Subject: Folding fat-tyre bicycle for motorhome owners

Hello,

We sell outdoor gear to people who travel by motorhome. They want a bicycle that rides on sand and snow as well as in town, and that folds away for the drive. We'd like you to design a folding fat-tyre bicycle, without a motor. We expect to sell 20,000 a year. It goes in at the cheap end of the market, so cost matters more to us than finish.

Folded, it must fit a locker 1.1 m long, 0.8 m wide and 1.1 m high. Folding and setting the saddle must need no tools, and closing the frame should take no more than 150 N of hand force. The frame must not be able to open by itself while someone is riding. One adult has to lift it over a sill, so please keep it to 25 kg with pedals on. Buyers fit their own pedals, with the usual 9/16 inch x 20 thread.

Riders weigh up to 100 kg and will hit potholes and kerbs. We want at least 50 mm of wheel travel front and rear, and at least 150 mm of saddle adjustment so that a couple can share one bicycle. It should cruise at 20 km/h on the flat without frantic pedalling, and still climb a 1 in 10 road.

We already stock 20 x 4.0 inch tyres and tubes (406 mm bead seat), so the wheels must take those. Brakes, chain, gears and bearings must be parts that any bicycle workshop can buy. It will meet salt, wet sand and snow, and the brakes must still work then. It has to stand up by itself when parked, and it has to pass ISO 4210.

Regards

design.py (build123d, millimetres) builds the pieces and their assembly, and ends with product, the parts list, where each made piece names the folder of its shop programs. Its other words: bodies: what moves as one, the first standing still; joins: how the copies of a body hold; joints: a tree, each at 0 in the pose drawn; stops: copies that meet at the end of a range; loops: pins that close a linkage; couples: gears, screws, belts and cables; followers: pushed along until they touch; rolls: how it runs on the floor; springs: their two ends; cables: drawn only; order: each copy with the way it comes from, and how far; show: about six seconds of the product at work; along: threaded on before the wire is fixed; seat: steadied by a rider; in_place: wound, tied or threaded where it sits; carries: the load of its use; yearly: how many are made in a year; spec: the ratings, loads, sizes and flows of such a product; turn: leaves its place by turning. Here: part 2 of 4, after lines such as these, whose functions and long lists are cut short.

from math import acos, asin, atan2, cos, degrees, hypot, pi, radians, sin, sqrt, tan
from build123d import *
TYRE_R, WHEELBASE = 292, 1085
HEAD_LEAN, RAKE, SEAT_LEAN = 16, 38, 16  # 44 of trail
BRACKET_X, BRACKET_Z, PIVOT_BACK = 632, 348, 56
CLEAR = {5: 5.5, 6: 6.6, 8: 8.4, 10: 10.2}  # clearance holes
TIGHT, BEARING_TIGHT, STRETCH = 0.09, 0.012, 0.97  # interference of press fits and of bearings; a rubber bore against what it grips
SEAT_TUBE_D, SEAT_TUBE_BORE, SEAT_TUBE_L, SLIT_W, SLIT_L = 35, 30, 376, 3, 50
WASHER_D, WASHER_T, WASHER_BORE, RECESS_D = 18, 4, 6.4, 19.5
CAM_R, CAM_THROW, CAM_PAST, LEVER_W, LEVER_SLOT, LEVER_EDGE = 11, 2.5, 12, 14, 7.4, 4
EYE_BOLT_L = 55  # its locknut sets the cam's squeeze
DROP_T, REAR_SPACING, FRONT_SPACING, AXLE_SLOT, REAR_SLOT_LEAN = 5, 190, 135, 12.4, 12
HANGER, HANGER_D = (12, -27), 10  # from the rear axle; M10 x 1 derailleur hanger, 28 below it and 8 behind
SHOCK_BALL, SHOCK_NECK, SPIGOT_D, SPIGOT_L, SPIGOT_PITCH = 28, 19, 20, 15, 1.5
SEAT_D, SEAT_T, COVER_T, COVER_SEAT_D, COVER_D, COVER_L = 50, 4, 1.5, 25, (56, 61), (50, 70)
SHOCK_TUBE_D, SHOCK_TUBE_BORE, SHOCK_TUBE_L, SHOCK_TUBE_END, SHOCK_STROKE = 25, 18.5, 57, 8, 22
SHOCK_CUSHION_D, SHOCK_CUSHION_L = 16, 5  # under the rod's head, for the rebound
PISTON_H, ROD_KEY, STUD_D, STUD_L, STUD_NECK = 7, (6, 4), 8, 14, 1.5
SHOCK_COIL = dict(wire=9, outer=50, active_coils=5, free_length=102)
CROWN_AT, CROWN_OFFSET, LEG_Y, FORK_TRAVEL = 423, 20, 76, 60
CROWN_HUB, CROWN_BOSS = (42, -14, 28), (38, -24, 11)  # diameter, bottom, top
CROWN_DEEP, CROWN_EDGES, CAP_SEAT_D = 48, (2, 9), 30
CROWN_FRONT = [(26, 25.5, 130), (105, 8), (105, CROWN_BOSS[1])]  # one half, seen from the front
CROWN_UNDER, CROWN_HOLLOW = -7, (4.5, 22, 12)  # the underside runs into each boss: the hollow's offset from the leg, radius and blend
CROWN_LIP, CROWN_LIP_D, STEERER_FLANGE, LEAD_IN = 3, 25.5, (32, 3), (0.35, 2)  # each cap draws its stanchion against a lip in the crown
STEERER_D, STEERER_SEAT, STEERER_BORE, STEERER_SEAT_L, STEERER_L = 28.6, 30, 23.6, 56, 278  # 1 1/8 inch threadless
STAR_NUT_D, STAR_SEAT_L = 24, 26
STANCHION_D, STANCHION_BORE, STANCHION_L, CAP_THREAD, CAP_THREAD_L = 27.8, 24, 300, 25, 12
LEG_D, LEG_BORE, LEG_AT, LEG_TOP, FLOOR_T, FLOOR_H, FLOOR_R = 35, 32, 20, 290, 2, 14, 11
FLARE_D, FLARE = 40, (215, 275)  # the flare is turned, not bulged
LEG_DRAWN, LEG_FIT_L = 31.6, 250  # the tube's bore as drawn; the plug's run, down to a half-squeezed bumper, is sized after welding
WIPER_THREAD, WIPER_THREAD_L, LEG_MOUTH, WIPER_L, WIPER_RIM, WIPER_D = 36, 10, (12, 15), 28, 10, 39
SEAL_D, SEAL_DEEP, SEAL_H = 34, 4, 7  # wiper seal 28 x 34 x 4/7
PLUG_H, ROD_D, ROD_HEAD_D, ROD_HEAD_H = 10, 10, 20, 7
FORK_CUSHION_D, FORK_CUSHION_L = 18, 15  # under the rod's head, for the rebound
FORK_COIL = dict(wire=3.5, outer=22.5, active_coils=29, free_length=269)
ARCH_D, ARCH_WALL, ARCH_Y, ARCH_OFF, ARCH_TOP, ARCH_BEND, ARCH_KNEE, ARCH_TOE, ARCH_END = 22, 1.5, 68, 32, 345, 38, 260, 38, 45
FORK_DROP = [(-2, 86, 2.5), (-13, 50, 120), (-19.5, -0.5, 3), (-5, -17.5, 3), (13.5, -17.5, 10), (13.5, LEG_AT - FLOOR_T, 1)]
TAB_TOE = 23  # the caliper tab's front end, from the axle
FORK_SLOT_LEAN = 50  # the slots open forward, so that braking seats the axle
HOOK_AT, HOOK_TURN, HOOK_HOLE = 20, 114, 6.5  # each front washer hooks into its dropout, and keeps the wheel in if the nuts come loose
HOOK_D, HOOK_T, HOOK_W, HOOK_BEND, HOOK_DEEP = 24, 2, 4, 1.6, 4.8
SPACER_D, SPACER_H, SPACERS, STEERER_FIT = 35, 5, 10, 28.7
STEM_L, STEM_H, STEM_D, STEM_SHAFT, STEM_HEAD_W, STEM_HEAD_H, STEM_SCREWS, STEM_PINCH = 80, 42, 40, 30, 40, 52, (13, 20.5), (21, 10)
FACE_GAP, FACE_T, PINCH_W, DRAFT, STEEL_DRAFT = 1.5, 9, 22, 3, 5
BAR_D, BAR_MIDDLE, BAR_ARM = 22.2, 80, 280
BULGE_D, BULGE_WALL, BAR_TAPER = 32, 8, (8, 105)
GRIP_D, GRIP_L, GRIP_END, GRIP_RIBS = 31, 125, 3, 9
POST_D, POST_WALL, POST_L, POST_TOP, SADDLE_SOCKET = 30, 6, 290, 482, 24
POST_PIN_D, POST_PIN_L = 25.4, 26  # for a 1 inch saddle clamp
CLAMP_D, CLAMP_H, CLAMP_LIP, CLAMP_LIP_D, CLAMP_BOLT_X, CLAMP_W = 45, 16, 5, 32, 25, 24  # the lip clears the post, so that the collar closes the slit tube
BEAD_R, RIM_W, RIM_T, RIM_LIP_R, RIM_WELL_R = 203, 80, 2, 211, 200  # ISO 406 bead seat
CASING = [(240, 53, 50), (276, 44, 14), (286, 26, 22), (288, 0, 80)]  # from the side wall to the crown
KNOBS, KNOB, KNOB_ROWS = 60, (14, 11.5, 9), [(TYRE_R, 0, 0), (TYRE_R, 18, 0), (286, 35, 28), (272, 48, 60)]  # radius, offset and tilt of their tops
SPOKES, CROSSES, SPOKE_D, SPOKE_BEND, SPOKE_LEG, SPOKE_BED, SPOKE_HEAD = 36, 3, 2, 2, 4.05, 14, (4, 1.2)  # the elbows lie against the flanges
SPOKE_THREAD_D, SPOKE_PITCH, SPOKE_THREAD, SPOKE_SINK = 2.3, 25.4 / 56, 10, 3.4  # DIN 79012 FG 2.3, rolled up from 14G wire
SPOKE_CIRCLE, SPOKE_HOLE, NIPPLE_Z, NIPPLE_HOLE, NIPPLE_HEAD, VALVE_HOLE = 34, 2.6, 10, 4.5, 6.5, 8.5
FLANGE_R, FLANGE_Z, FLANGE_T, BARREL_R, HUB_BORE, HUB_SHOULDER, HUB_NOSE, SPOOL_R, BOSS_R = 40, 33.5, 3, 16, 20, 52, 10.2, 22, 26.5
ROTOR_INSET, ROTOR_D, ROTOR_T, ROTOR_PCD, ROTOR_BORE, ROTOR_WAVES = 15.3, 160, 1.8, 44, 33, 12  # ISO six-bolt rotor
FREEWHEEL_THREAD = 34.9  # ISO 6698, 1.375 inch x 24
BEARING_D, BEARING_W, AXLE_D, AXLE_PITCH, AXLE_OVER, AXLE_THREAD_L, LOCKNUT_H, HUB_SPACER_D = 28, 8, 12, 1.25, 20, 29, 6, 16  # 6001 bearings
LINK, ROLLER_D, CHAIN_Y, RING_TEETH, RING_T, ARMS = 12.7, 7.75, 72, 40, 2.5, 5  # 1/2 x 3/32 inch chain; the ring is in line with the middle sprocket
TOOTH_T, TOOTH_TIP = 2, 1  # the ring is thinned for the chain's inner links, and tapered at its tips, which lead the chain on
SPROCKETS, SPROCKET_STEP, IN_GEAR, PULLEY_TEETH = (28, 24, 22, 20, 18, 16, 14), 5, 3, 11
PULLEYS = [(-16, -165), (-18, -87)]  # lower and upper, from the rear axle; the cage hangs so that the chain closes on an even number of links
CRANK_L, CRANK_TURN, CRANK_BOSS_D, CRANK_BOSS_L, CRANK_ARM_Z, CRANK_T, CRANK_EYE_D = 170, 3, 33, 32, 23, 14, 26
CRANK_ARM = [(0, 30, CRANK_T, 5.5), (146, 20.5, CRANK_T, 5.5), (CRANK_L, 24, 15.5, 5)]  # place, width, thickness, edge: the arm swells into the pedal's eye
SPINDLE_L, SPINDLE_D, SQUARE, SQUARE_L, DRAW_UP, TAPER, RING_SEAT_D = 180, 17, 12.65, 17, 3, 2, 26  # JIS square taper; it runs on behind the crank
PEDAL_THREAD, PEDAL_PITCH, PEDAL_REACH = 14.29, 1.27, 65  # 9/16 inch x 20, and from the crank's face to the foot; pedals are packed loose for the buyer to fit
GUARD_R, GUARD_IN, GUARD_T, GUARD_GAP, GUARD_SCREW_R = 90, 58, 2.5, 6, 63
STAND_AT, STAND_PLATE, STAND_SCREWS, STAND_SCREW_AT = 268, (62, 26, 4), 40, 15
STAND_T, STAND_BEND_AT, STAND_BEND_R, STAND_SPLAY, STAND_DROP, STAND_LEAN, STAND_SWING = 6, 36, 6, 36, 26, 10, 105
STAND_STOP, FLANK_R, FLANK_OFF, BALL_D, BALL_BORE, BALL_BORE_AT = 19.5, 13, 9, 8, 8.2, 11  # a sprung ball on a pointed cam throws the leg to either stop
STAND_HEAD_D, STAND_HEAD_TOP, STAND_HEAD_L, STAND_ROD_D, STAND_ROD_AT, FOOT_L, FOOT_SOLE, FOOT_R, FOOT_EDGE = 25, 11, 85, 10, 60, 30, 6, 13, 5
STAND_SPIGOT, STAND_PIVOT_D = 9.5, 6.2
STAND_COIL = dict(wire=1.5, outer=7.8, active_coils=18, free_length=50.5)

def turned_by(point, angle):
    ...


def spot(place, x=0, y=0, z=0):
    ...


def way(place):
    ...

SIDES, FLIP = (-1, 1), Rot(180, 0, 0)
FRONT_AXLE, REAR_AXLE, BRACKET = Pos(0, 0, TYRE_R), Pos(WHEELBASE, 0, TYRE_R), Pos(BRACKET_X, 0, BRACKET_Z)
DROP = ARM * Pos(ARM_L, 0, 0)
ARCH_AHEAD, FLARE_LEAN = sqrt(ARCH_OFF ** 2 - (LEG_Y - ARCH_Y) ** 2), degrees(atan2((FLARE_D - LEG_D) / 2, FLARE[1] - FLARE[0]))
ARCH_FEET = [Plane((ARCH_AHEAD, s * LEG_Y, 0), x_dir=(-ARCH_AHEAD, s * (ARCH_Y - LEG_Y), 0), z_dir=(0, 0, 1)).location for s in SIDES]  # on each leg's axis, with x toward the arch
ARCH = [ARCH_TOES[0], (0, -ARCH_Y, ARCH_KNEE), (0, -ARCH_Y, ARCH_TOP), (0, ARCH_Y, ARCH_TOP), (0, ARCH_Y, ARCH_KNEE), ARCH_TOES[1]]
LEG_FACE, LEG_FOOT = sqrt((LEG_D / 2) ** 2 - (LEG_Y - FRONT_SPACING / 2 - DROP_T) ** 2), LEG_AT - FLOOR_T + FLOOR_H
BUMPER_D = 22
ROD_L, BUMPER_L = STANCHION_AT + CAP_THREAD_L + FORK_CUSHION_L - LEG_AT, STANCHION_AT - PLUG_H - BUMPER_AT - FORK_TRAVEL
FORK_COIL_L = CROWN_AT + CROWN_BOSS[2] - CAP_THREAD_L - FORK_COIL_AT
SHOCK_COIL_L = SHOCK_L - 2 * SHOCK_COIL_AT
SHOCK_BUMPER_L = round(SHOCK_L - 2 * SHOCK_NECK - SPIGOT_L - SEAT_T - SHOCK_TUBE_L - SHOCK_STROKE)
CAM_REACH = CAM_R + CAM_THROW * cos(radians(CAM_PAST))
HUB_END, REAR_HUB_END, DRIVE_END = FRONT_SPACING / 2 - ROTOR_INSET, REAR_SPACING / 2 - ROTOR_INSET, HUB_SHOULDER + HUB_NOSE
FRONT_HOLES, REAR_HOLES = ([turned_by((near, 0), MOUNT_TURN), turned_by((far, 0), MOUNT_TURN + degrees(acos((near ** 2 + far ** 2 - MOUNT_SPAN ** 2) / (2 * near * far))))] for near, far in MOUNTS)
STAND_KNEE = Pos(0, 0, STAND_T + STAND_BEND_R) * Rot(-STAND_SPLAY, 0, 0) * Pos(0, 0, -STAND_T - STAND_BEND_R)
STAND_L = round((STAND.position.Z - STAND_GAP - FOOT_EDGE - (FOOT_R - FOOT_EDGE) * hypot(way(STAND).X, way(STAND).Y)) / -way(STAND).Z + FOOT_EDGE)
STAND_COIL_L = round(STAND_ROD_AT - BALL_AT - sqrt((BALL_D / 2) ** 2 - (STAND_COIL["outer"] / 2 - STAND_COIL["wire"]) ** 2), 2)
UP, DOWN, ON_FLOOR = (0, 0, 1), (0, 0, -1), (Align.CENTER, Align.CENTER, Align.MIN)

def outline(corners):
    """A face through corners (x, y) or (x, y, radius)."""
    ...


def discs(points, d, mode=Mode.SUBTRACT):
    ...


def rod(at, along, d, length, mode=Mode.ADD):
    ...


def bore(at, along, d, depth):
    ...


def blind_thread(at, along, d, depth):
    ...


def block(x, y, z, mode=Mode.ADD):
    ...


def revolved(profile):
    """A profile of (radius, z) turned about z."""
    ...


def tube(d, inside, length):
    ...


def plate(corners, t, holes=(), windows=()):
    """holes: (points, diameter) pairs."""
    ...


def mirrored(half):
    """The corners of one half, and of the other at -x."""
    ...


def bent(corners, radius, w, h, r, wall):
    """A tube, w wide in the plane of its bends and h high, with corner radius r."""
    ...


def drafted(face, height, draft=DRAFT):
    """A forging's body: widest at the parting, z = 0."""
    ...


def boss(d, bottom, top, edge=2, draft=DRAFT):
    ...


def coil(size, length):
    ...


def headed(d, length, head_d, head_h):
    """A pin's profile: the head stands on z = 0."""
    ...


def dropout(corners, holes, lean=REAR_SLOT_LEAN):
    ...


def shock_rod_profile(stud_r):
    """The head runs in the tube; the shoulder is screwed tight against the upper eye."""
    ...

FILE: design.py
def keyed(profile):
    """A rod with a hexagon socket in its head, to hold it by while its thread is tightened."""
    with BuildPart() as body:
        add(revolved(profile))
        with BuildSketch(Plane.XY.offset(profile[-1][1])):
            RegularPolygon(ROD_KEY[0] / 2, 6, major_radius=False)
        extrude(amount=-ROD_KEY[1], mode=Mode.SUBTRACT)
    return body.part


def make_shock_rod():
    return keyed(shock_rod_profile(STUD_D / 2))

def make_shock_tube():
    with BuildPart() as part:
        add(tube(SHOCK_TUBE_D, CLEAR[10], SHOCK_TUBE_L))
        bore((0, 0, 0), UP, SHOCK_TUBE_BORE, SHOCK_TUBE_L - SHOCK_TUBE_END)
        bore((0, 0, 0), UP, SPIGOT_D, SPIGOT_L)
    return part.part


def make_spring_seat():
    return tube(SEAT_D, SPIGOT_D + 0.2, SEAT_T)


def shock_cover(d, length):
    r, lean, hole = d / 2, length * tan(radians(1)), COVER_SEAT_D / 2 + 0.1
    return revolved([(hole, 0), (r - lean, 0, 2), (r, length), (r - COVER_T, length), (r - lean - COVER_T, COVER_T, 0.5), (hole, COVER_T)])


def make_lower_shock_cover():
    return shock_cover(COVER_D[0], COVER_L[0])


def make_upper_shock_cover():
    return shock_cover(COVER_D[1], COVER_L[1])


def make_shock_spring():
    return coil(SHOCK_COIL, SHOCK_COIL_L)


def make_shock_bumper():
    return tube(BUMPER_D, ROD_D * STRETCH, SHOCK_BUMPER_L)


def make_shock_cushion():
    return tube(SHOCK_CUSHION_D, ROD_D * STRETCH, SHOCK_CUSHION_L)


# ---- Fork
def make_crown(machined=True):
    r, splay = CROWN_BOSS[0] / 2, degrees(atan2(CROWN_OFFSET, LEG_Y))
    end = [(LEG_Y + y, x - CROWN_OFFSET, r - 1.5) for x, y in (turned_by((s * (r - 1), r), splay) for s in SIDES)]
    plan = outline([(x, y, radius) for y, x, radius in mirrored([(0, -CROWN_DEEP / 2 - 1, 150), *end, (0, CROWN_DEEP / 2 + 1, 150)])])
    (offset_by, inner, blend), low = CROWN_HOLLOW, CROWN_BOSS[1] - 1
    x, y = turned_by((0, offset_by), splay)
    with BuildPart() as part:
        add(drafted(plan.face(), 2 * CROWN_HUB[2]))
        with BuildSketch(Plane.YZ):
            add(outline(mirrored(CROWN_FRONT)))
        extrude(amount=CROWN_DEEP, both=True, mode=Mode.INTERSECT)
        with Locations([(x - CROWN_OFFSET, s * (LEG_Y + y)) for s in SIDES]):
            add(revolved([(inner, low), (inner + 2, CROWN_UNDER, blend), (1.5 * LEG_Y, CROWN_UNDER), (1.5 * LEG_Y, low)]), mode=Mode.SUBTRACT)
        for s, radius in zip(SIDES, CROWN_EDGES):
            skin = [face for face in part.faces() if s * face.normal_at().Z > (0.5 if s > 0 else 0.08)]
            fillet(Shell(skin).edges().filter_by(lambda edge: sum(edge in face.edges() for face in skin) == 1), radius)
        add(boss(*CROWN_HUB, 1))
        if machined:
            with Locations((0, 0)):
                Hole((STEERER_SEAT - TIGHT) / 2)
            for s in SIDES:
                bore((-CROWN_OFFSET, s * LEG_Y, CROWN_BOSS[2]), UP, CAP_SEAT_D, CROWN_HUB[2])
                bore((-CROWN_OFFSET, s * LEG_Y, CROWN_BOSS[2]), DOWN, CROWN_LIP_D, CROWN_LIP)
                bore((-CROWN_OFFSET, s * LEG_Y, CROWN_BOSS[2] - CROWN_LIP), DOWN, STANCHION_D - TIGHT, CROWN_BOSS[2] - CROWN_BOSS[1])
    return part.part


STEERER = [(STEERER_SEAT / 2, 0), (STEERER_SEAT / 2, STEERER_SEAT_L), (STEERER_D / 2, STEERER_SEAT_L + 2), (STEERER_D / 2, STEERER_L)]


def make_steerer():
    with BuildPart() as part:
        add(revolved([(STEERER_BORE / 2, 0), *STEERER, (STEERER_BORE / 2, STEERER_L)]))
        with Locations(FLIP):
            add(tube(STEERER_FLANGE[0], STEERER_BORE, STEERER_FLANGE[1]))
        bore((0, 0, STEERER_L), DOWN, STAR_NUT_D, STAR_SEAT_L)
    return part.part


STANCHION = [(STANCHION_D / 2, 0), (STANCHION_D / 2, STANCHION_L - LEAD_IN[1]), (STANCHION_D / 2 - LEAD_IN[0], STANCHION_L)]


def make_stanchion():
    with BuildPart() as part:
        add(revolved([(STANCHION_BORE / 2, 0), *STANCHION, (STANCHION_BORE / 2, STANCHION_L)]))
        bore((0, 0, 0), UP, CAP_THREAD, CAP_THREAD_L + 3)
        bore((0, 0, STANCHION_L), DOWN, CAP_THREAD, CAP_THREAD_L + 3)
    return part.part


def threaded_neck(d, length):
    """A fine thread under a shoulder at z = 0, with its chamfer and relief."""
    root = d / 2 - 0.8
    return [(root, -length), (d / 2, 0.8 - length), (d / 2, -RELIEF_W), (root, -RELIEF_W), (root, 0)]


RELIEF_W = 2
CAP_NECK = threaded_neck(CAP_THREAD, CAP_THREAD_L)
FORK_CAP = [(14.5, 0), (14.5, 4), (13, 6)]
CAP_PIN, CAP_PINS = (4, 4), [(8 * s, 0, FORK_CAP[-1][1]) for s in SIDES]
PLUG_R = LEG_BORE / 2 - 0.15
PLUG = [(PLUG_R, 0), (PLUG_R, PLUG_H - 1), (PLUG_R - 1, PLUG_H)]
PLUG_BORE, PLUG_PINS = ROD_D + 0.3, [(11 * s, 0, PLUG_H) for s in SIDES]


def make_fork_cap():
    with BuildPart() as part:
        add(revolved([(0, -CAP_THREAD_L), *CAP_NECK, *FORK_CAP, (0, FORK_CAP[-1][1])]))
        for at in CAP_PINS:
            bore(at, DOWN, *CAP_PIN)  # for a pin spanner
    return part.part

def make_fork_plug():
    with BuildPart() as part:
        add(revolved([(PLUG_BORE / 2, -CAP_THREAD_L), *CAP_NECK, *PLUG, (PLUG_BORE / 2, PLUG_H)]))
        for at in PLUG_PINS:
            bore(at, DOWN, *CAP_PIN)  # for a pin spanner
    return part.part


FORK_ROD, ROD_THREAD_L = headed(ROD_D, ROD_L, ROD_HEAD_D, ROD_HEAD_H), 16


def make_fork_rod():
    with BuildPart() as part:
        add(keyed(FORK_ROD))
        blind_thread((0, 0, -ROD_L), UP, 6, ROD_THREAD_L)
    return part.part


def make_fork_spring():
    return coil(FORK_COIL, FORK_COIL_L)


def make_fork_bumper():
    return tube(BUMPER_D, ROD_D * STRETCH, BUMPER_L)


def make_fork_cushion():
    return tube(FORK_CUSHION_D, ROD_D * STRETCH, FORK_CUSHION_L)


WIPER_BORE = STANCHION_D + 0.25
WIPER_PILOT = [(PLUG_R - 0.5, -WIPER_L), (PLUG_R, 1 - WIPER_L), (PLUG_R, -WIPER_THREAD_L)]
WIPER_NECK, WIPER_TOP = threaded_neck(WIPER_THREAD, WIPER_THREAD_L), [(WIPER_D / 2, 0), (WIPER_D / 2, WIPER_RIM - 1), (WIPER_D / 2 - 1, WIPER_RIM)]
WIPER_PIN, WIPER_PINS = (3, 2.5), [((s * WIPER_D / 2, 0, 3), (-s, 0, 0)) for s in SIDES]


def make_wiper_bush():
    with BuildPart() as part:
        add(revolved([(WIPER_BORE / 2, -WIPER_L), *WIPER_PILOT, *WIPER_NECK, *WIPER_TOP, (WIPER_BORE / 2, WIPER_RIM)]))
        bore((0, 0, WIPER_RIM), DOWN, SEAL_D, SEAL_DEEP)
        for at, inward in WIPER_PINS:
            bore(at, inward, *WIPER_PIN)  # for a hook spanner
    return part.part


LEG = [(LEG_D / 2, LEG_FOOT), (LEG_D / 2, FLARE[0]), (FLARE_D / 2, FLARE[1]), (FLARE_D / 2, LEG_TOP)]  # heights start at the axle


def make_lower_leg():
    with BuildPart() as part:
        add(revolved([(LEG_DRAWN / 2, LEG_FOOT), *LEG, (LEG_DRAWN / 2, LEG_TOP)]))
        for d, depth in ((LEG_BORE, LEG_FIT_L), (WIPER_THREAD - 1, LEG_MOUTH[1]), (WIPER_THREAD, LEG_MOUTH[0])):
            bore((0, 0, LEG_TOP), DOWN, d, depth)
    return part.part


def make_leg_floor():
    r, hole = LEG_D / 2, CLEAR[6] / 2
    return revolved([(hole, 0), (r, 0, FLOOR_R), (r, FLOOR_H), (r - FLOOR_T, FLOOR_H), (r - FLOOR_T, FLOOR_T, FLOOR_R - FLOOR_T), (hole, FLOOR_T)])


ARCH_COPES, ARCH_COPE_L = [foot * Pos(FLARE_D / 2, 0, FLARE[1]) * Rot(0, FLARE_LEAN, 0) * Pos(-FLARE_D / 2, 0, 0) for foot in ARCH_FEET], 70


def make_arch():
    """Its ends curve into the legs, and are coped to their flares."""
    with BuildPart() as part:
        add(bent(ARCH, ARCH_BEND, ARCH_D, ARCH_D, ARCH_D / 2, ARCH_WALL))
        for cope in ARCH_COPES:
            bore(cope.position, -way(cope), FLARE_D, ARCH_COPE_L)
        bore((-ARCH_D, 0, ARCH_TOP), (1, 0, 0), CLEAR[5], 2 * ARCH_D)  # for a mudguard
    return part.part


def make_fork_dropout():
    edge = RAKE - CROWN_OFFSET - LEG_FACE
    return dropout([*FORK_DROP, (edge, LEG_AT - FLOOR_T, FLOOR_R), (edge, FORK_DROP[0][1])], [([turned_by((HOOK_AT, 0), HOOK_TURN)], HOOK_HOLE)], FORK_SLOT_LEAN)


HOOK_ROOT = HOOK_AT - (HOOK_BEND + HOOK_T) / 2 - 0.4


def hook_face(tongue):
    """The washer, flat, with its tongue along +x."""
    with BuildSketch() as face:
        Circle(HOOK_D / 2)
        add(outline([turned_by((HOOK_D / 2, 0), -40), (HOOK_ROOT - 1, -HOOK_W / 2), (tongue, -HOOK_W / 2), (tongue, HOOK_W / 2), (HOOK_ROOT - 1, HOOK_W / 2), turned_by((HOOK_D / 2, 0), 40)]))
        Circle(AXLE_SLOT / 2, mode=Mode.SUBTRACT)
    return face.sketch


def make_hook_washer():
    inside = HOOK_ROOT + HOOK_BEND
    with BuildPart() as part:
        extrude(hook_face(HOOK_ROOT), amount=HOOK_T)
        with BuildSketch(Plane.XZ):
            add(outline([(HOOK_ROOT - 1, 0), (inside, 0, HOOK_BEND), (inside, -HOOK_DEEP), (inside + HOOK_T, -HOOK_DEEP), (inside + HOOK_T, HOOK_T, HOOK_BEND + HOOK_T), (HOOK_ROOT - 1, HOOK_T)]))
        extrude(amount=HOOK_W / 2, both=True)
    return part.part


def make_caliper_tab():
    """Its foot wraps under the leg's floor and is welded there; it stops short of the rod's screw."""
    edge, ((a, b), (c, d)) = RAKE - CROWN_OFFSET + LEG_FACE, FRONT_HOLES
    foot = [(edge, LEG_AT - FLOOR_T, FLOOR_R), (TAB_TOE, LEG_AT - FLOOR_T, 1), (TAB_TOE + 1, b - 10, 4)]
    lobes = [(a + 8, b - 8, 7), (a + 8, b + 7, 7), (edge + 7, b + 13, 8), (edge + 8, d - 15, 8), (c + 8, d - 7, 7), (c + 8, d + 8, 7), (edge + 2.5, d + 16, 2.5)]
    return plate([*foot, *lobes, (edge, d + 16)], DROP_T, [(FRONT_HOLES, CLEAR[6])])


# ---- Cockpit and seat
SPACER = [(SPACER_D / 2 - 0.8, 0), (SPACER_D / 2, 0.8), (SPACER_D / 2, SPACER_H - 0.8), (SPACER_D / 2 - 0.8, SPACER_H)]
TOP_CAP = [(SPACER_D / 2, 0), (SPACER_D / 2, 2), (8, 5)]
FACE_HOLES = [(a * STEM_SCREWS[0], b * STEM_SCREWS[1]) for a in SIDES for b in SIDES]
FACE_THREAD_L, STEM_HEAD_L, PINCH_SEAT_D, PINCH_SEAT_Y = 12, 23, 10, 2 - PINCH_W / 2


def make_headset_spacer():
    return revolved([(STEERER_FIT / 2, 0), *SPACER, (STEERER_FIT / 2, SPACER_H)])


def make_top_cap():
    return revolved([(CLEAR[6] / 2, 0), *TOP_CAP, (CLEAR[6] / 2, TOP_CAP[-1][1])])


def pinch_clamp(d, height, screw_x, width):
    """A forged ring with a lug for its pinch screws."""
    with BuildPart() as body:
        add(boss(d, -height / 2, height / 2))
        add(drafted(outline([(0, -width / 2 - 1), (screw_x + 8, -width / 2 - 1, 4), (screw_x + 8, width / 2 + 1, 4), (0, width / 2 + 1)]), height - 2))
    return body.part


def make_stem(machined=True):
    front, half = FACE_GAP - STEM_L, STEM_HEAD_W / 2
    with BuildPart() as part:
        add(pinch_clamp(STEM_D, STEM_H, STEM_PINCH[0], PINCH_W))
        rod((0, 0, 0), (-1, 0, 0), STEM_SHAFT, -front - 5)
        add(drafted(outline([(front - 1, -half, 3), (front + STEM_HEAD_L, -half, 6), (front + STEM_HEAD_L, half, 6), (front - 1, half, 3)]), STEM_HEAD_H))
        if machined:
            Hole(STEERER_D / 2)
            bore((-STEM_L, -STEM_H, 0), (0, 1, 0), BULGE_D, 2 * STEM_H)
            block((0, STEM_H), (-SLIT_W / 2, SLIT_W / 2), (-STEM_H, STEM_H), Mode.SUBTRACT)
            for y, z in FACE_HOLES:
                blind_thread((-STEM_L, y, z), (1, 0, 0), 5, FACE_GAP + FACE_THREAD_L)
            for z in (-STEM_PINCH[1], STEM_PINCH[1]):
                bore((STEM_PINCH[0], -STEM_D, z), (0, 1, 0), PINCH_SEAT_D, STEM_D + PINCH_SEAT_Y)
                bore((STEM_PINCH[0], -STEM_D, z), (0, 1, 0), CLEAR[5], STEM_D)
                bore((STEM_PINCH[0], 0, z), (0, 1, 0), 5, STEM_D)
    return part.part


def make_face_plate(drilled=True):
    """The bar lies along y, the stem toward -z."""
    half = STEM_HEAD_W / 2
    with BuildPart() as part:
        with BuildSketch(Plane.XY.offset(FACE_GAP)):
            RectangleRounded(STEM_HEAD_H + 2, STEM_HEAD_W, 7)
        extrude(amount=FACE_T, taper=DRAFT)
        with BuildSketch(Plane.XZ):
            add(outline(mirrored([(16.3, FACE_GAP + 1), (15, BULGE_D / 2 + 4.5, 11)])))
        extrude(amount=half, both=True)
        with BuildSketch(Plane.XY.offset(FACE_GAP)):
            RectangleRounded(STEM_HEAD_H + 2, STEM_HEAD_W, 7)
        extrude(amount=BULGE_D, taper=DRAFT, mode=Mode.INTERSECT)
        bore((0, -STEM_H, 0), (0, 1, 0), BULGE_D, 2 * STEM_H)
        if drilled:
            with Locations([(z, y) for y, z in FACE_HOLES]):
                Hole(CLEAR[5] / 2)
    return part.part


BAR_PROFILE = [(BAR_D / 2 - 0.5, BAR_ARM), (BAR_D / 2, BAR_ARM - 3), (BAR_D / 2, BAR_TAPER[1]), (BULGE_D / 2, BAR_TAPER[0])]
BAR_END, BAR_ARMS = BAR_MIDDLE / 2 + BAR_ARM, [[(r, s * (BAR_MIDDLE / 2 + z)) for r, z in BAR_PROFILE] for s in SIDES]


def make_handlebar():
    inside, (right, left) = BULGE_D / 2 - BULGE_WALL, BAR_ARMS
    return revolved([(inside, -BAR_END), *right, *left[::-1], (inside, BAR_END)])


def make_grip():
    r, step = GRIP_D / 2, (GRIP_L - 26) / GRIP_RIBS
    ribs = [p for k in range(GRIP_RIBS) for p in ((r - 0.8, 10 + k * step), (r, 12 + k * step), (r, 8 + (k + 1) * step))]
    return revolved([(BAR_D / 2 * STRETCH, 0), (r + 1.5, 0, 1.5), (r + 1.5, 7, 1), *ribs, (r - 0.8, GRIP_L - 16), (r + 1.5, GRIP_L - 13, 1), (r + 1.5, GRIP_L, 3),
                     (0, GRIP_L), (0, GRIP_L - GRIP_END), (BAR_D / 2 * STRETCH, GRIP_L - GRIP_END)])


POST_PIN = [(POST_D / 2, POST_L - POST_PIN_L - 6), (POST_PIN_D / 2, POST_L - POST_PIN_L), (POST_PIN_D / 2, POST_L)]


def make_seat_post():
    """Its pin is turned, not swaged."""
    inside = POST_D / 2 - POST_WALL
    return revolved([(inside, 0), (POST_D / 2, 0), *POST_PIN, (inside, POST_L)])


SPOT_D, LEVER_REST_D = WASHER_D + 1, 10


def make_seat_clamp(machined=True):
    with BuildPart() as part:
        add(pinch_clamp(CLAMP_D, CLAMP_H, CLAMP_BOLT_X, CLAMP_W))
        with Locations((0, CLAMP_W / 2 + WASHER_T + CAM_REACH - LEVER_EDGE - LEVER_REST_D / 2)):
            add(boss(LEVER_REST_D, 2 - CLAMP_H / 2, CLAMP_H / 2 - 2))  # the shut lever rests on it
        if machined:
            Hole(CLAMP_LIP_D / 2)
            bore((0, 0, -CLAMP_H / 2), UP, SEAT_TUBE_D, CLAMP_H - CLAMP_LIP)
            block((0, CLAMP_D), (-SLIT_W / 2, SLIT_W / 2), (-CLAMP_H, CLAMP_H), Mode.SUBTRACT)
            for s in SIDES:
                bore((CLAMP_BOLT_X, s * CLAMP_W / 2, 0), (0, s, 0), SPOT_D, CLAMP_D)
            bore((CLAMP_BOLT_X, -CLAMP_D, 0), (0, 1, 0), CLEAR[6], 2 * CLAMP_D)
    return part.part


# ---- Wheels
RIM_HALF = [(RIM_WELL_R - RIM_T, 22), (BEAD_R - RIM_T, 32), (BEAD_R - RIM_T, RIM_W / 2), (RIM_LIP_R, RIM_W / 2), (RIM_LIP_R, RIM_W / 2 - RIM_T), (BEAD_R, RIM_W / 2 - RIM_T), (BEAD_R, 31.6), (RIM_WELL_R, 21.6)]
RIM_SECTION = RIM_HALF + [(r, -z) for r, z in RIM_HALF[::-1]]
VALVE_AT, TAPE_W = -35, 63.8


def lacing(outer):
    """For each spoke that lies on the flanges' outer or inner faces: the seat of its head, its corners and the seat of its nipple."""
    spokes, way_out = [], 1 if outer else -1
    for k in range(SPOKES):
        s, angle = 1 - 2 * (k % 2), VALVE_AT + (k + 0.5) * 360 / SPOKES
        if (k // 2 % 2 == 0) == outer:
            head = Vector(*turned_by((SPOKE_CIRCLE, 0), angle + way_out * CROSSES * 720 / SPOKES), s * (FLANGE_Z + FLANGE_T * (not outer)))
            elbow, hole = head + (0, 0, s * way_out * SPOKE_LEG), Vector(*turned_by((RIM_WELL_R, 0), angle), s * NIPPLE_Z)
            corners = [elbow, *[elbow + Vector(hole.X - elbow.X, hole.Y - elbow.Y).normalized() * SPOKE_BED] * outer]  # an outer spoke beds over the flange's edge
            run = (hole - corners[-1]).normalized()
            spokes.append((head, *corners, hole + run * NIPPLE_HEAD / 2 * tan(radians(run.get_angle(Vector(hole.X, hole.Y))))))
    return spokes


def spoke_place(head, elbow, after, *_):
    return Plane(head, x_dir=(after.X - head.X, after.Y - head.Y, 0), z_dir=elbow - head).location


def spoke_path(outer):
    points = lacing(outer)[0]
    return [Vector(0, 0, -SPOKE_HEAD[1]), *(spot(spoke_place(*points).inverse() * Pos(p)) for p in points[1:])]


def spoke(outer):
    corners = spoke_path(outer)
    with BuildPart() as part:
        with BuildLine() as path:
            FilletPolyline(corners, radius=SPOKE_BEND)
        with BuildSketch(Plane.XY.offset(-SPOKE_HEAD[1])):
            Circle(SPOKE_D / 2)
        sweep(path=path.line)
        rod((0, 0, 0), DOWN, *SPOKE_HEAD)
        rod(corners[-1], corners[-2] - corners[-1], SPOKE_THREAD_D, SPOKE_THREAD)
    return part.part


def make_outer_spoke():
    return spoke(True)


def make_inner_spoke():
    return spoke(False)


NIPPLES = [Plane(seat, z_dir=seat - corner).location for outer in (True, False) for *_, corner, seat in lacing(outer)]


def make_rim():
    with BuildPart() as part:
        add(revolved(RIM_SECTION))
        with Locations(NIPPLES):
            Cylinder(NIPPLE_HOLE / 2, 12, mode=Mode.SUBTRACT)
        bore(turned_by((RIM_LIP_R, 0, 0), VALVE_AT), turned_by((-1, 0, 0), VALVE_AT), VALVE_HOLE, 20)
    return part.part


ROTOR_HOLES = [turned_by((ROTOR_PCD / 2, 0), 60 * k) for k in range(6)]
SPOKE_HOLES = [head for outer in (True, False) for head, *_ in lacing(outer)]
ROTOR_THREAD_L, THREAD_RELIEF = 10, (2, 0.9)


def hub_right(end, threaded):
    r, face, shoulder = FREEWHEEL_THREAD / 2, FLANGE_Z + FLANGE_T, HUB_NOSE - end
    relief = [(r, shoulder - THREAD_RELIEF[0]), (r - THREAD_RELIEF[1], shoulder - THREAD_RELIEF[0]), (r - THREAD_RELIEF[1], shoulder)] if threaded else [(r, shoulder)]
    return [(r - 1, -end), (r, 1 - end), *relief, (SPOOL_R, shoulder), (SPOOL_R, -face), (FLANGE_R, -face), (FLANGE_R, -FLANGE_Z)]


def hub_left(end):
    return [(BOSS_R - 0.5, end), (BOSS_R, end - 0.5), (BOSS_R, FLANGE_Z + FLANGE_T), (FLANGE_R, FLANGE_Z + FLANGE_T), (FLANGE_R, FLANGE_Z)]


def hub(end, right, threaded):
    with BuildPart() as part:
        add(revolved([(HUB_BORE / 2, -right), *hub_right(right, threaded), (BARREL_R, -FLANGE_Z), (BARREL_R, FLANGE_Z), *hub_left(end)[::-1], (HUB_BORE / 2, end)]))
        bore((0, 0, -right), UP, BEARING_D - BEARING_TIGHT, BEARING_W)
        bore((0, 0, end), DOWN, BEARING_D - BEARING_TIGHT, BEARING_W)
        with Locations([Pos(p.X, p.Y) * Rot(180 * (p.Z < 0), 0, 0) * Pos(0, 0, FLANGE_Z + FLANGE_T) for p in SPOKE_HOLES]):
            add(revolved([(0, -FLANGE_T), (SPOKE_HOLE / 2, -FLANGE_T), (SPOKE_HOLE / 2, (SPOKE_HOLE - SPOKE_SINK) / 2), (SPOKE_SINK / 2, 0), (0, 0)]), mode=Mode.SUBTRACT)
        for x, y in ROTOR_HOLES:
            blind_thread((x, y, end), DOWN, 5, ROTOR_THREAD_L)
    return part.part


def make_front_hub():
    return hub(HUB_END, HUB_END, False)


def make_rear_hub():
    return hub(REAR_HUB_END, DRIVE_END, True)


def axle(spacing):
    r, end = AXLE_D / 2, spacing / 2 + AXLE_OVER
    return revolved([(0, -end), (r - 0.5, -end), (r, 0.5 - end), (r, end - 0.5), (r - 0.5, end), (0, end)])


def make_front_axle():
    return axle(FRONT_SPACING)


def make_rear_axle():
    return axle(REAR_SPACING)


def make_front_bearing_spacer():
    return tube(HUB_SPACER_D, AXLE_SLOT, 2 * (HUB_END - BEARING_W))


def make_rear_bearing_spacer():
    return tube(HUB_SPACER_D, AXLE_SLOT, DRIVE_END + REAR_HUB_END - 2 * BEARING_W)


def make_axle_spacer():
    return tube(HUB_SPACER_D, AXLE_SLOT, ROTOR_INSET - LOCKNUT_H)


def make_freewheel_spacer():
    return tube(HUB_SPACER_D, AXLE_SLOT, REAR_SPACING / 2 - DRIVE_END - LOCKNUT_H)

def rotor_face():
    r, step = ROTOR_D / 2, 360 / ROTOR_WAVES
    polar = lambda radius, angle, *edge: (*turned_by((radius, 0), angle), *edge)
    waves = [p for k in range(ROTOR_WAVES) for p in (polar(r + 1, k * step, 12), polar(r + 0.5, (k + 0.5) * step, 12), polar(r - 3.5, (k + 0.78) * step, 8))]
    windows = [[polar(30, a + 2, 2.5), polar(48, a + 30, 40), polar(63, a + 44, 2), polar(65, a + 68, 50), polar(63, a + 94, 2), polar(46, a + 77, 40), polar(30, a + 48, 2.5)] for a in range(0, 360, 60)]
    with BuildSketch() as face:
        add(outline(waves))
        for window in windows:
            add(outline(window), mode=Mode.SUBTRACT)
        with PolarLocations(r - 9, 2 * ROTOR_WAVES):
            SlotOverall(16, 3.5, rotation=65, mode=Mode.SUBTRACT)
        discs([(0, 0)], ROTOR_BORE)
        discs(ROTOR_HOLES, 5.3)
    return face.sketch

def make_rotor():
    with BuildPart() as part:
        extrude(rotor_face(), amount=ROTOR_T)
    return part.part


# ---- Drive
def pitch_r(teeth):
    return LINK / 2 / sin(pi / teeth)


def sprocket(teeth, turn=0):
    """The teeth, with a gap on +x."""
    r, seat, step = pitch_r(teeth), ROLLER_D / 2 + 0.15, 360 / teeth
    tip, flank = (r + 1 + teeth / 25, seat + 1.5), (r - seat / 2, seat * cos(pi / 6))
    gap = [(tip[0], -tip[1]), (flank[0], -flank[1]), (r - seat, 0), flank, tip, turned_by((tip[0], -tip[1]), step)]
    with BuildLine() as tooth:
        Line(gap[:2])
        ThreePointArc(gap[1:4])
        Polyline(gap[3:])
    return Face(Wire([edge.rotate(Axis.Z, turn + k * step) for k in range(teeth) for edge in tooth.edges()]))


GUARD_SCREWS = [turned_by((GUARD_SCREW_R, 0), 360 / ARMS * k) for k in range(ARMS)]


RING_R = pitch_r(RING_TEETH)
TOOTH_WIDTHS = [(RING_R - 7, RING_T), (RING_R - 5, TOOTH_T), (RING_R, TOOTH_T), (RING_R + 3, TOOTH_TIP)]
TOOTH_SIDES = [(r, (RING_T + s * t) / 2) for s in SIDES for r, t in TOOTH_WIDTHS[::-s]]


def make_chainring(tapered=True):
    window = [(*turned_by((22, 0), 36), 10), (*turned_by((60, 0), 8), 4), (*turned_by((66, 0), 36), 45), (*turned_by((60, 0), 64), 4)]
    with BuildPart() as part:
        with BuildSketch():
            add(sprocket(RING_TEETH))
            with PolarLocations(0, ARMS):
                add(outline(window), mode=Mode.SUBTRACT)
            discs([(0, 0)], RING_SEAT_D + 0.1)
            discs(GUARD_SCREWS, 3.8)
        extrude(amount=RING_T)
        if tapered:
            add(revolved([*TOOTH_SIDES, (RING_R + 4, RING_T), (RING_R + 4, 0)]), mode=Mode.SUBTRACT)
    return part.part


def make_chain_guard():
    top = GUARD_GAP + GUARD_T
    with BuildPart() as part:
        add(revolved([(GUARD_IN, GUARD_GAP), (GUARD_R, GUARD_GAP), (GUARD_R - 0.1, top, 1.5), (GUARD_IN + 0.1, top, 1.5)]))
        with Locations([(x, y, 0) for x, y in GUARD_SCREWS]):
            Cone(3.6, 3.8, GUARD_GAP, align=ON_FLOOR)
            Hole(1.4)
    return part.part


SQUARE_AT = SPINDLE_L / 2 - SQUARE_L - CHAIN_Y + RING_T / 2
CRANK_WELL_AT, CRANK_MOUTH_D, CRANK_EYE_T, CRANK_BOLT_L = SQUARE_AT + SQUARE_L + 2, 20, 16, 15
PULLER_THREAD, PULLER_THREAD_L = 22, 9  # M22 x 1 crank puller


def square_taper():
    """The spindle's end, where it lies in the crank once that is drawn up."""
    with BuildPart() as body:
        with BuildSketch(Plane.XY.offset(SQUARE_AT - DRAW_UP)):
            wide = SQUARE + 2 * (SQUARE_L + DRAW_UP) * tan(radians(TAPER))
            Rectangle(wide, wide, rotation=45)
        extrude(amount=DRAW_UP + SQUARE_L + 2, taper=TAPER)
    return body.part


def crank(machined=True):
    """z runs outward from the chainring's inner face."""
    with BuildPart() as part:
        with Locations((0, 0, CRANK_ARM_Z)):
            add(boss(CRANK_BOSS_D + 2, -CRANK_ARM_Z, CRANK_BOSS_L - CRANK_ARM_Z, 2, STEEL_DRAFT))
        with Locations((CRANK_L, 0, CRANK_ARM_Z)):
            add(boss(CRANK_EYE_D, -CRANK_EYE_T / 2, CRANK_EYE_T / 2, 2, STEEL_DRAFT))
        for x, *section in CRANK_ARM:
            with BuildSketch(Plane.YZ.shift_origin((0, 0, CRANK_ARM_Z)).offset(x)):
                RectangleRounded(*section)
        loft(ruled=True)
        if machined:
            add(tube(CRANK_BOSS_D, RING_SEAT_D, RING_T), mode=Mode.SUBTRACT)
            bore((0, 0, 0), UP, CRANK_MOUTH_D, SQUARE_AT)
            add(square_taper(), mode=Mode.SUBTRACT)
            bore((0, 0, CRANK_BOSS_L), DOWN, PULLER_THREAD - 1, CRANK_BOSS_L - CRANK_WELL_AT)
            bore((0, 0, CRANK_BOSS_L), DOWN, PULLER_THREAD, PULLER_THREAD_L)
            bore((CRANK_L, 0, 0), UP, PEDAL_THREAD, CRANK_BOSS_L)
    return part.part


def make_right_crank():
    return crank()


def make_left_crank():
    return crank()  # its pedal thread is left-handed, which a plain thread can't show


# ---- Kickstand
STAND_HOLES = [(s * STAND_SCREWS / 2, -STAND_SCREW_AT) for s in SIDES]
STAND_NECK = 21
STAND_HEAD = [(STAND_HEAD_D / 2 - 3, -STAND_HEAD_TOP), (STAND_HEAD_D / 2, 3 - STAND_HEAD_TOP), (STAND_HEAD_D / 2, 26), (10, 34), (8, STAND_HEAD_L)]
STAND_SLOT = STAND_T + 0.3


def make_stand_plate():
    w, h, t = STAND_PLATE
    return plate([(-w / 2, 0), (-w / 2, -h, 5), (w / 2, -h, 5), (w / 2, 0)], t, [(STAND_HOLES, CLEAR[6])])


def stand_faces(tapped=True):
    """The bracket above and below its bend."""
    w, top = STAND_PLATE[0] / 2, STAND_BEND_AT - 4
    with BuildSketch() as upper:
        add(outline([(-STAND_NECK, 0), (STAND_NECK, 0), (w, 11, 5), (w, top, 4), (-w, top, 4), (-w, 11, 5)]))
        if tapped:
            discs([(x, y + STAND_BEND_AT) for x, y in STAND_HOLES], 6)
    down = lambda p: turned_by(p, -STAND_LEAN)
    up = lambda p: turned_by((-p[0], *p[1:]), STAND_SWING - STAND_LEAN)
    stop = [(-19, -STAND_STOP, 3), (-6.5, -STAND_STOP, 1), (-6.5, -9.2, 3), (0, -9.2)]
    with BuildSketch() as cam:
        discs([down((FLANK_OFF, 0))], 2 * FLANK_R, Mode.ADD)
        discs([up((FLANK_OFF, 0))], 2 * FLANK_R, Mode.INTERSECT)
        fillet(cam.vertices().sort_by_distance((0, 0, 0))[-1], 3)
    with BuildSketch() as lower:
        with Locations((0, -STAND_DROP)):
            add(outline([(-STAND_NECK, STAND_DROP), *map(down, stop), *map(up, stop[:0:-1]), up((-14, -STAND_STOP)), (STAND_NECK, STAND_DROP - 4), (STAND_NECK, STAND_DROP)]))
            add(cam.sketch)
            Circle(STAND_PIVOT_D / 2, mode=Mode.SUBTRACT)
    return upper.sketch, lower.sketch


def make_stand_bracket():
    upper, lower = stand_faces()
    with BuildPart() as part:
        extrude(upper, amount=STAND_T)
        with BuildSketch(Plane.XZ):
            Rectangle(2 * STAND_NECK, STAND_T, align=(Align.CENTER, Align.MIN))
        revolve(axis=Axis((0, 0, STAND_T + STAND_BEND_R), (-1, 0, 0)), revolution_arc=STAND_SPLAY)
        extrude(lower.moved(STAND_KNEE), amount=STAND_T)
    return part.part


def make_stand_head():
    with BuildPart() as part:
        add(revolved([(0, -STAND_HEAD_TOP), *STAND_HEAD, (0, STAND_HEAD_L)]))
        block((-STAND_HEAD_D, STAND_HEAD_D), (-STAND_SLOT / 2, STAND_SLOT / 2), (-STAND_HEAD_TOP, STAND_STOP), Mode.SUBTRACT)
        bore((0, -STAND_HEAD_D, 0), (0, 1, 0), STAND_PIVOT_D, 2 * STAND_HEAD_D)
        bore((0, 0, BALL_BORE_AT), UP, BALL_BORE, STAND_HEAD_L)
        bore((0, 0, STAND_ROD_AT), UP, STAND_SPIGOT, STAND_HEAD_L)
    return part.part


STAND_SPIGOT_R, STAND_SHOULDER, STAND_ROD_L = (STAND_SPIGOT + 0.04) / 2, STAND_HEAD_L - STAND_ROD_AT, STAND_L - FOOT_SOLE - STAND_ROD_AT
STAND_ROD = [(STAND_SPIGOT_R - 0.3, 0), (STAND_SPIGOT_R, 1), (STAND_SPIGOT_R, STAND_SHOULDER), (STAND_ROD_D / 2, STAND_SHOULDER + 1)]


def make_stand_rod():
    return revolved([(0, 0), *STAND_ROD, (STAND_ROD_D / 2, STAND_ROD_L), (0, STAND_ROD_L)])


def make_stand_spring():
    return coil(STAND_COIL, STAND_COIL_L)


def make_stand_foot():
    r = STAND_ROD_D / 2 * STRETCH
    return revolved([(0, 0), (FOOT_R, 0, FOOT_EDGE - 0.01), (FOOT_R, FOOT_EDGE), (8, FOOT_L, 1), (r, FOOT_L), (r, FOOT_SOLE), (0, FOOT_SOLE)])


# ---- Bought parts
def screw(d, length, button=False):
    head_d, h = ({5: 9.5, 6: 10.5, 8: 14}[d], 0.55 * d) if button else ({5: 8.5, 6: 10, 8: 13}[d], d)
    head = [(head_d / 2, 0.15 * h), (0.42 * head_d, 0.6 * h), (0.25 * head_d, h)] if button else [(head_d / 2, 0.9 * h), (0.45 * head_d, h)]
    with BuildPart() as part:
        add(revolved([(0, -length), (d / 2 - 0.6, -length), (d / 2, 0.6 - length), (d / 2, 0), (head_d / 2, 0), *head, (0, h)]))
        with BuildSketch(Plane.XY.offset(h)):
            RegularPolygon(d * (0.31 if button else 0.4), 6, major_radius=False)
        extrude(amount=-0.55 * h, mode=Mode.SUBTRACT)
    return part.part


def nut(d, across, h, insert=0):
    with BuildPart() as part:
        with BuildSketch():
            RegularPolygon(across / 2, 6, major_radius=False)
        extrude(amount=h)
        if insert:
            rod((0, 0, h), UP, across - 0.8, insert)
        Hole(d / 2)
    return part.part


def make_crank_bolt():
    with BuildPart() as part:
        rod((0, 0, 0), DOWN, 8, CRANK_BOLT_L)
        rod((0, 0, 0), UP, 19, 2)
        rod((0, 0, 0), UP, 15, 9)
        with BuildSketch(Plane.XY.offset(9)):
            RegularPolygon(4, 6, major_radius=False)
        extrude(amount=-6, mode=Mode.SUBTRACT)
    return part.part


def make_guard_screw():
    return revolved([(0, -9.5), (0.35, -9.5), (1.75, -6.7), (1.75, 0), (3.3, 0), (3.3, 1.7), (2.2, 2.9), (0, 2.9)])


def make_rivet():
    return revolved([(0, -LEVER_W - 3.6), (5.25, -LEVER_W - 3.6, 3.5), (5.25, -LEVER_W), (3, -LEVER_W), (3, 0), (5.25, 0), (5.25, 3.6, 3.5), (0, 3.6)])


def make_eye_bolt():
    with BuildPart() as part:
        Cylinder(7, 7)
        rod((0, 0, 0), (1, 0, 0), 6, EYE_BOLT_L)
        Hole(3)
    return part.part


def clip(d, outside, t):
    r = outside / 2
    return plate([(-r, -r, r - 0.5), (0.92 * r, -r, r / 2), (0.92 * r, r, r / 2), (-r, r, r - 0.5)], t, [([(0, 0)], d)], [[(0, -0.425 * d), (r + 1, -d / 2), (r + 1, d / 2), (0, 0.425 * d)]])


def make_wiper_seal():
    lip, heel, r = STANCHION_D / 2 - 0.2, STANCHION_D / 2 + 0.7, SEAL_D / 2 + 0.25
    return revolved([(heel, 0), (r, 0), (r, SEAL_DEEP), (r - 1, SEAL_DEEP), (heel, SEAL_H), (lip, SEAL_H), (heel, SEAL_DEEP - 1)])


def make_ball():
    with BuildPart() as part:
        Sphere(BALL_D / 2)
    return part.part


def make_nipple():
    return revolved([(SPOKE_THREAD_D / 2, -13), (2, -13), (2, 0), (NIPPLE_HEAD / 2, 0), (NIPPLE_HEAD / 2 - 1, 2), (SPOKE_THREAD_D / 2, 2)])


def casing(inset, floor):
    """The tyre's section, or one that lies inside it."""
    bead = RIM_W / 2 - RIM_T - 1.5 * inset
    half = [(floor, bead), (RIM_LIP_R + inset, bead), (RIM_LIP_R + inset, RIM_W / 2 + 1 - 1.5 * inset), *((r - inset * (r > 250), max(z - inset, 0), edge) for r, z, edge in CASING)]
    return outline(half + [(r, -z, *edge) for r, z, *edge in half[-2::-1]])


def make_tyre():
    with BuildPart() as knob:
        with BuildSketch(Plane.YZ.offset(-KNOB[2])):
            Rectangle(*KNOB[:2])
        extrude(amount=KNOB[2], taper=10)
    with BuildPart() as part:
        with BuildSketch(Plane.XZ):
            add(casing(0, BEAD_R))
            add(casing(4, BEAD_R - 1), mode=Mode.SUBTRACT)
        revolve()
        rows = [(Pos(r, 0, s * z) * Rot(0, -s * tilt, 0), k % 2) for k, (r, z, tilt) in enumerate(KNOB_ROWS) for s in SIDES][1:]
        with Locations([Rot(0, 0, (k + stagger / 2) * 360 / KNOBS) * row for row, stagger in rows for k in range(KNOBS)]):
            add(knob.part, clean=False)
    return part.part


def make_inner_tube():
    with BuildPart() as part:
        with BuildSketch(Plane.XZ):
            add(casing(4, BEAD_R + 1))
            add(casing(5, BEAD_R + 2), mode=Mode.SUBTRACT)
        revolve()
        rod(turned_by((BEAD_R + 1.5, 0, 0), VALVE_AT), turned_by((-1, 0, 0), VALVE_AT), 8, 35)  # Schrader valve
    return part.part


def make_rim_tape():
    with BuildPart() as part:
        with Locations((0, 0, -TAPE_W / 2)):
            add(tube(2 * BEAD_R + 1.6, 2 * BEAD_R, TAPE_W))
        bore(turned_by((RIM_LIP_R, 0, 0), VALVE_AT), turned_by((-1, 0, 0), VALVE_AT), VALVE_HOLE, 20)
    return part.part


def chain_run():
    """The rollers' centres, from the bottom bracket in side view."""
    rear = Vector(WHEELBASE - BRACKET_X, TYRE_R - BRACKET_Z)
    wheels = [(Vector(), RING_TEETH, 1), (rear + PULLEYS[0], PULLEY_TEETH, 1), (rear + PULLEYS[1], PULLEY_TEETH, -1), (rear, SPROCKETS[IN_GEAR], 1)]
    headings = [degrees(atan2((b - a).Y, (b - a).X) - asin((t * pitch_r(m) - s * pitch_r(n)) / (b - a).length)) for (a, n, s), (b, m, t) in zip(wheels, wheels[1:] + wheels[:1])]
    on = lambda k, heading: wheels[k][0] + turned_by((0, -wheels[k][2] * pitch_r(wheels[k][1])), heading)
    laps = []
    for k, (centre, teeth, s) in enumerate(wheels):
        wrap, a, b = s * (headings[k] - headings[k - 1]) % 360, on(k, headings[k]), on((k + 1) % 4, headings[k])
        laps += [(wrap * teeth / 360, lambda f, k=k, turn=s * wrap: on(k, headings[k - 1] + f * turn)), ((b - a).length / LINK, lambda f, a=a, b=b: a + (b - a) * f)]
    total = sum(links for links, _ in laps)
    laps[1] = (laps[1][0] + round(total) - total, laps[1][1])  # the slack run takes up the rest
    at, rollers = (CRANK_TURN + 270 - headings[-1]) * RING_TEETH / 360 % 1, []
    for links, point in laps:
        while at < links:
            rollers.append(point(at / links))
            at += 1
        at -= links
    return rollers


def in_mesh(teeth, centre, wrapped):
    """The angle that turns a sprocket at centre, from the rear axle, so that the roller on its wrapped side sits in a gap."""
    at = Vector(WHEELBASE - BRACKET_X, TYRE_R - BRACKET_Z) + centre
    seated = min((roller - at for roller in chain_run()), key=lambda p: (p - turned_by((pitch_r(teeth), 0), wrapped)).length)
    return degrees(atan2(seated.Y, seated.X))


def make_chain():
    """Rollers between two bands of plates; inner and outer links are drawn alike."""
    rollers = chain_run()
    with BuildPart() as part:
        with BuildSketch(Plane.XY.offset(1.2), Plane.XY.offset(-3.6)):
            discs(rollers, 8.4, Mode.ADD)
            with Locations([Pos((a + b) / 2) * Rot(0, 0, degrees(atan2((b - a).Y, (b - a).X))) for a, b in zip(rollers, rollers[1:] + rollers[:1])]):
                Rectangle(LINK, 5.6)
        extrude(amount=2.4)
        with Locations(rollers):
            Cylinder(ROLLER_D / 2, 2.4)
    return part.part


def make_freewheel():
    """Its pawls are."""
    turn = in_mesh(SPROCKETS[IN_GEAR], (0, 0), 0)
    with BuildPart() as part:
        for k, teeth in enumerate(SPROCKETS):
            with BuildSketch(Plane.XY.offset(-CHAIN_Y - 0.9 - (k - IN_GEAR) * SPROCKET_STEP)):
                add(sprocket(teeth, turn))
            extrude(amount=1.8)
        rod((0, 0, -HUB_SHOULDER), DOWN, 45, 37)
        bore((0, 0, -HUB_SHOULDER), DOWN, 24, 37)
        bore((0, 0, -HUB_SHOULDER), DOWN, FREEWHEEL_THREAD, 12)
    return part.part


HANGER_AT = spot(REAR_AXLE.inverse() * DROP, HANGER[0], 0, HANGER[1])
CAGE_AT, KNEE, WRIST = Vector(PULLEYS[1][0], CHAIN_Y, PULLEYS[1][1]), Vector(27, 112, -62), Vector(-15, 97, -70)
LINKS = Plane(KNEE, x_dir=WRIST - KNEE, z_dir=(WRIST - KNEE).cross(Vector(0, -1, 0))).location  # x runs along the parallelogram, y inward
GEAR_STOP, GEAR_PINCH = (-26, 0, -14), (30, 0, -14)
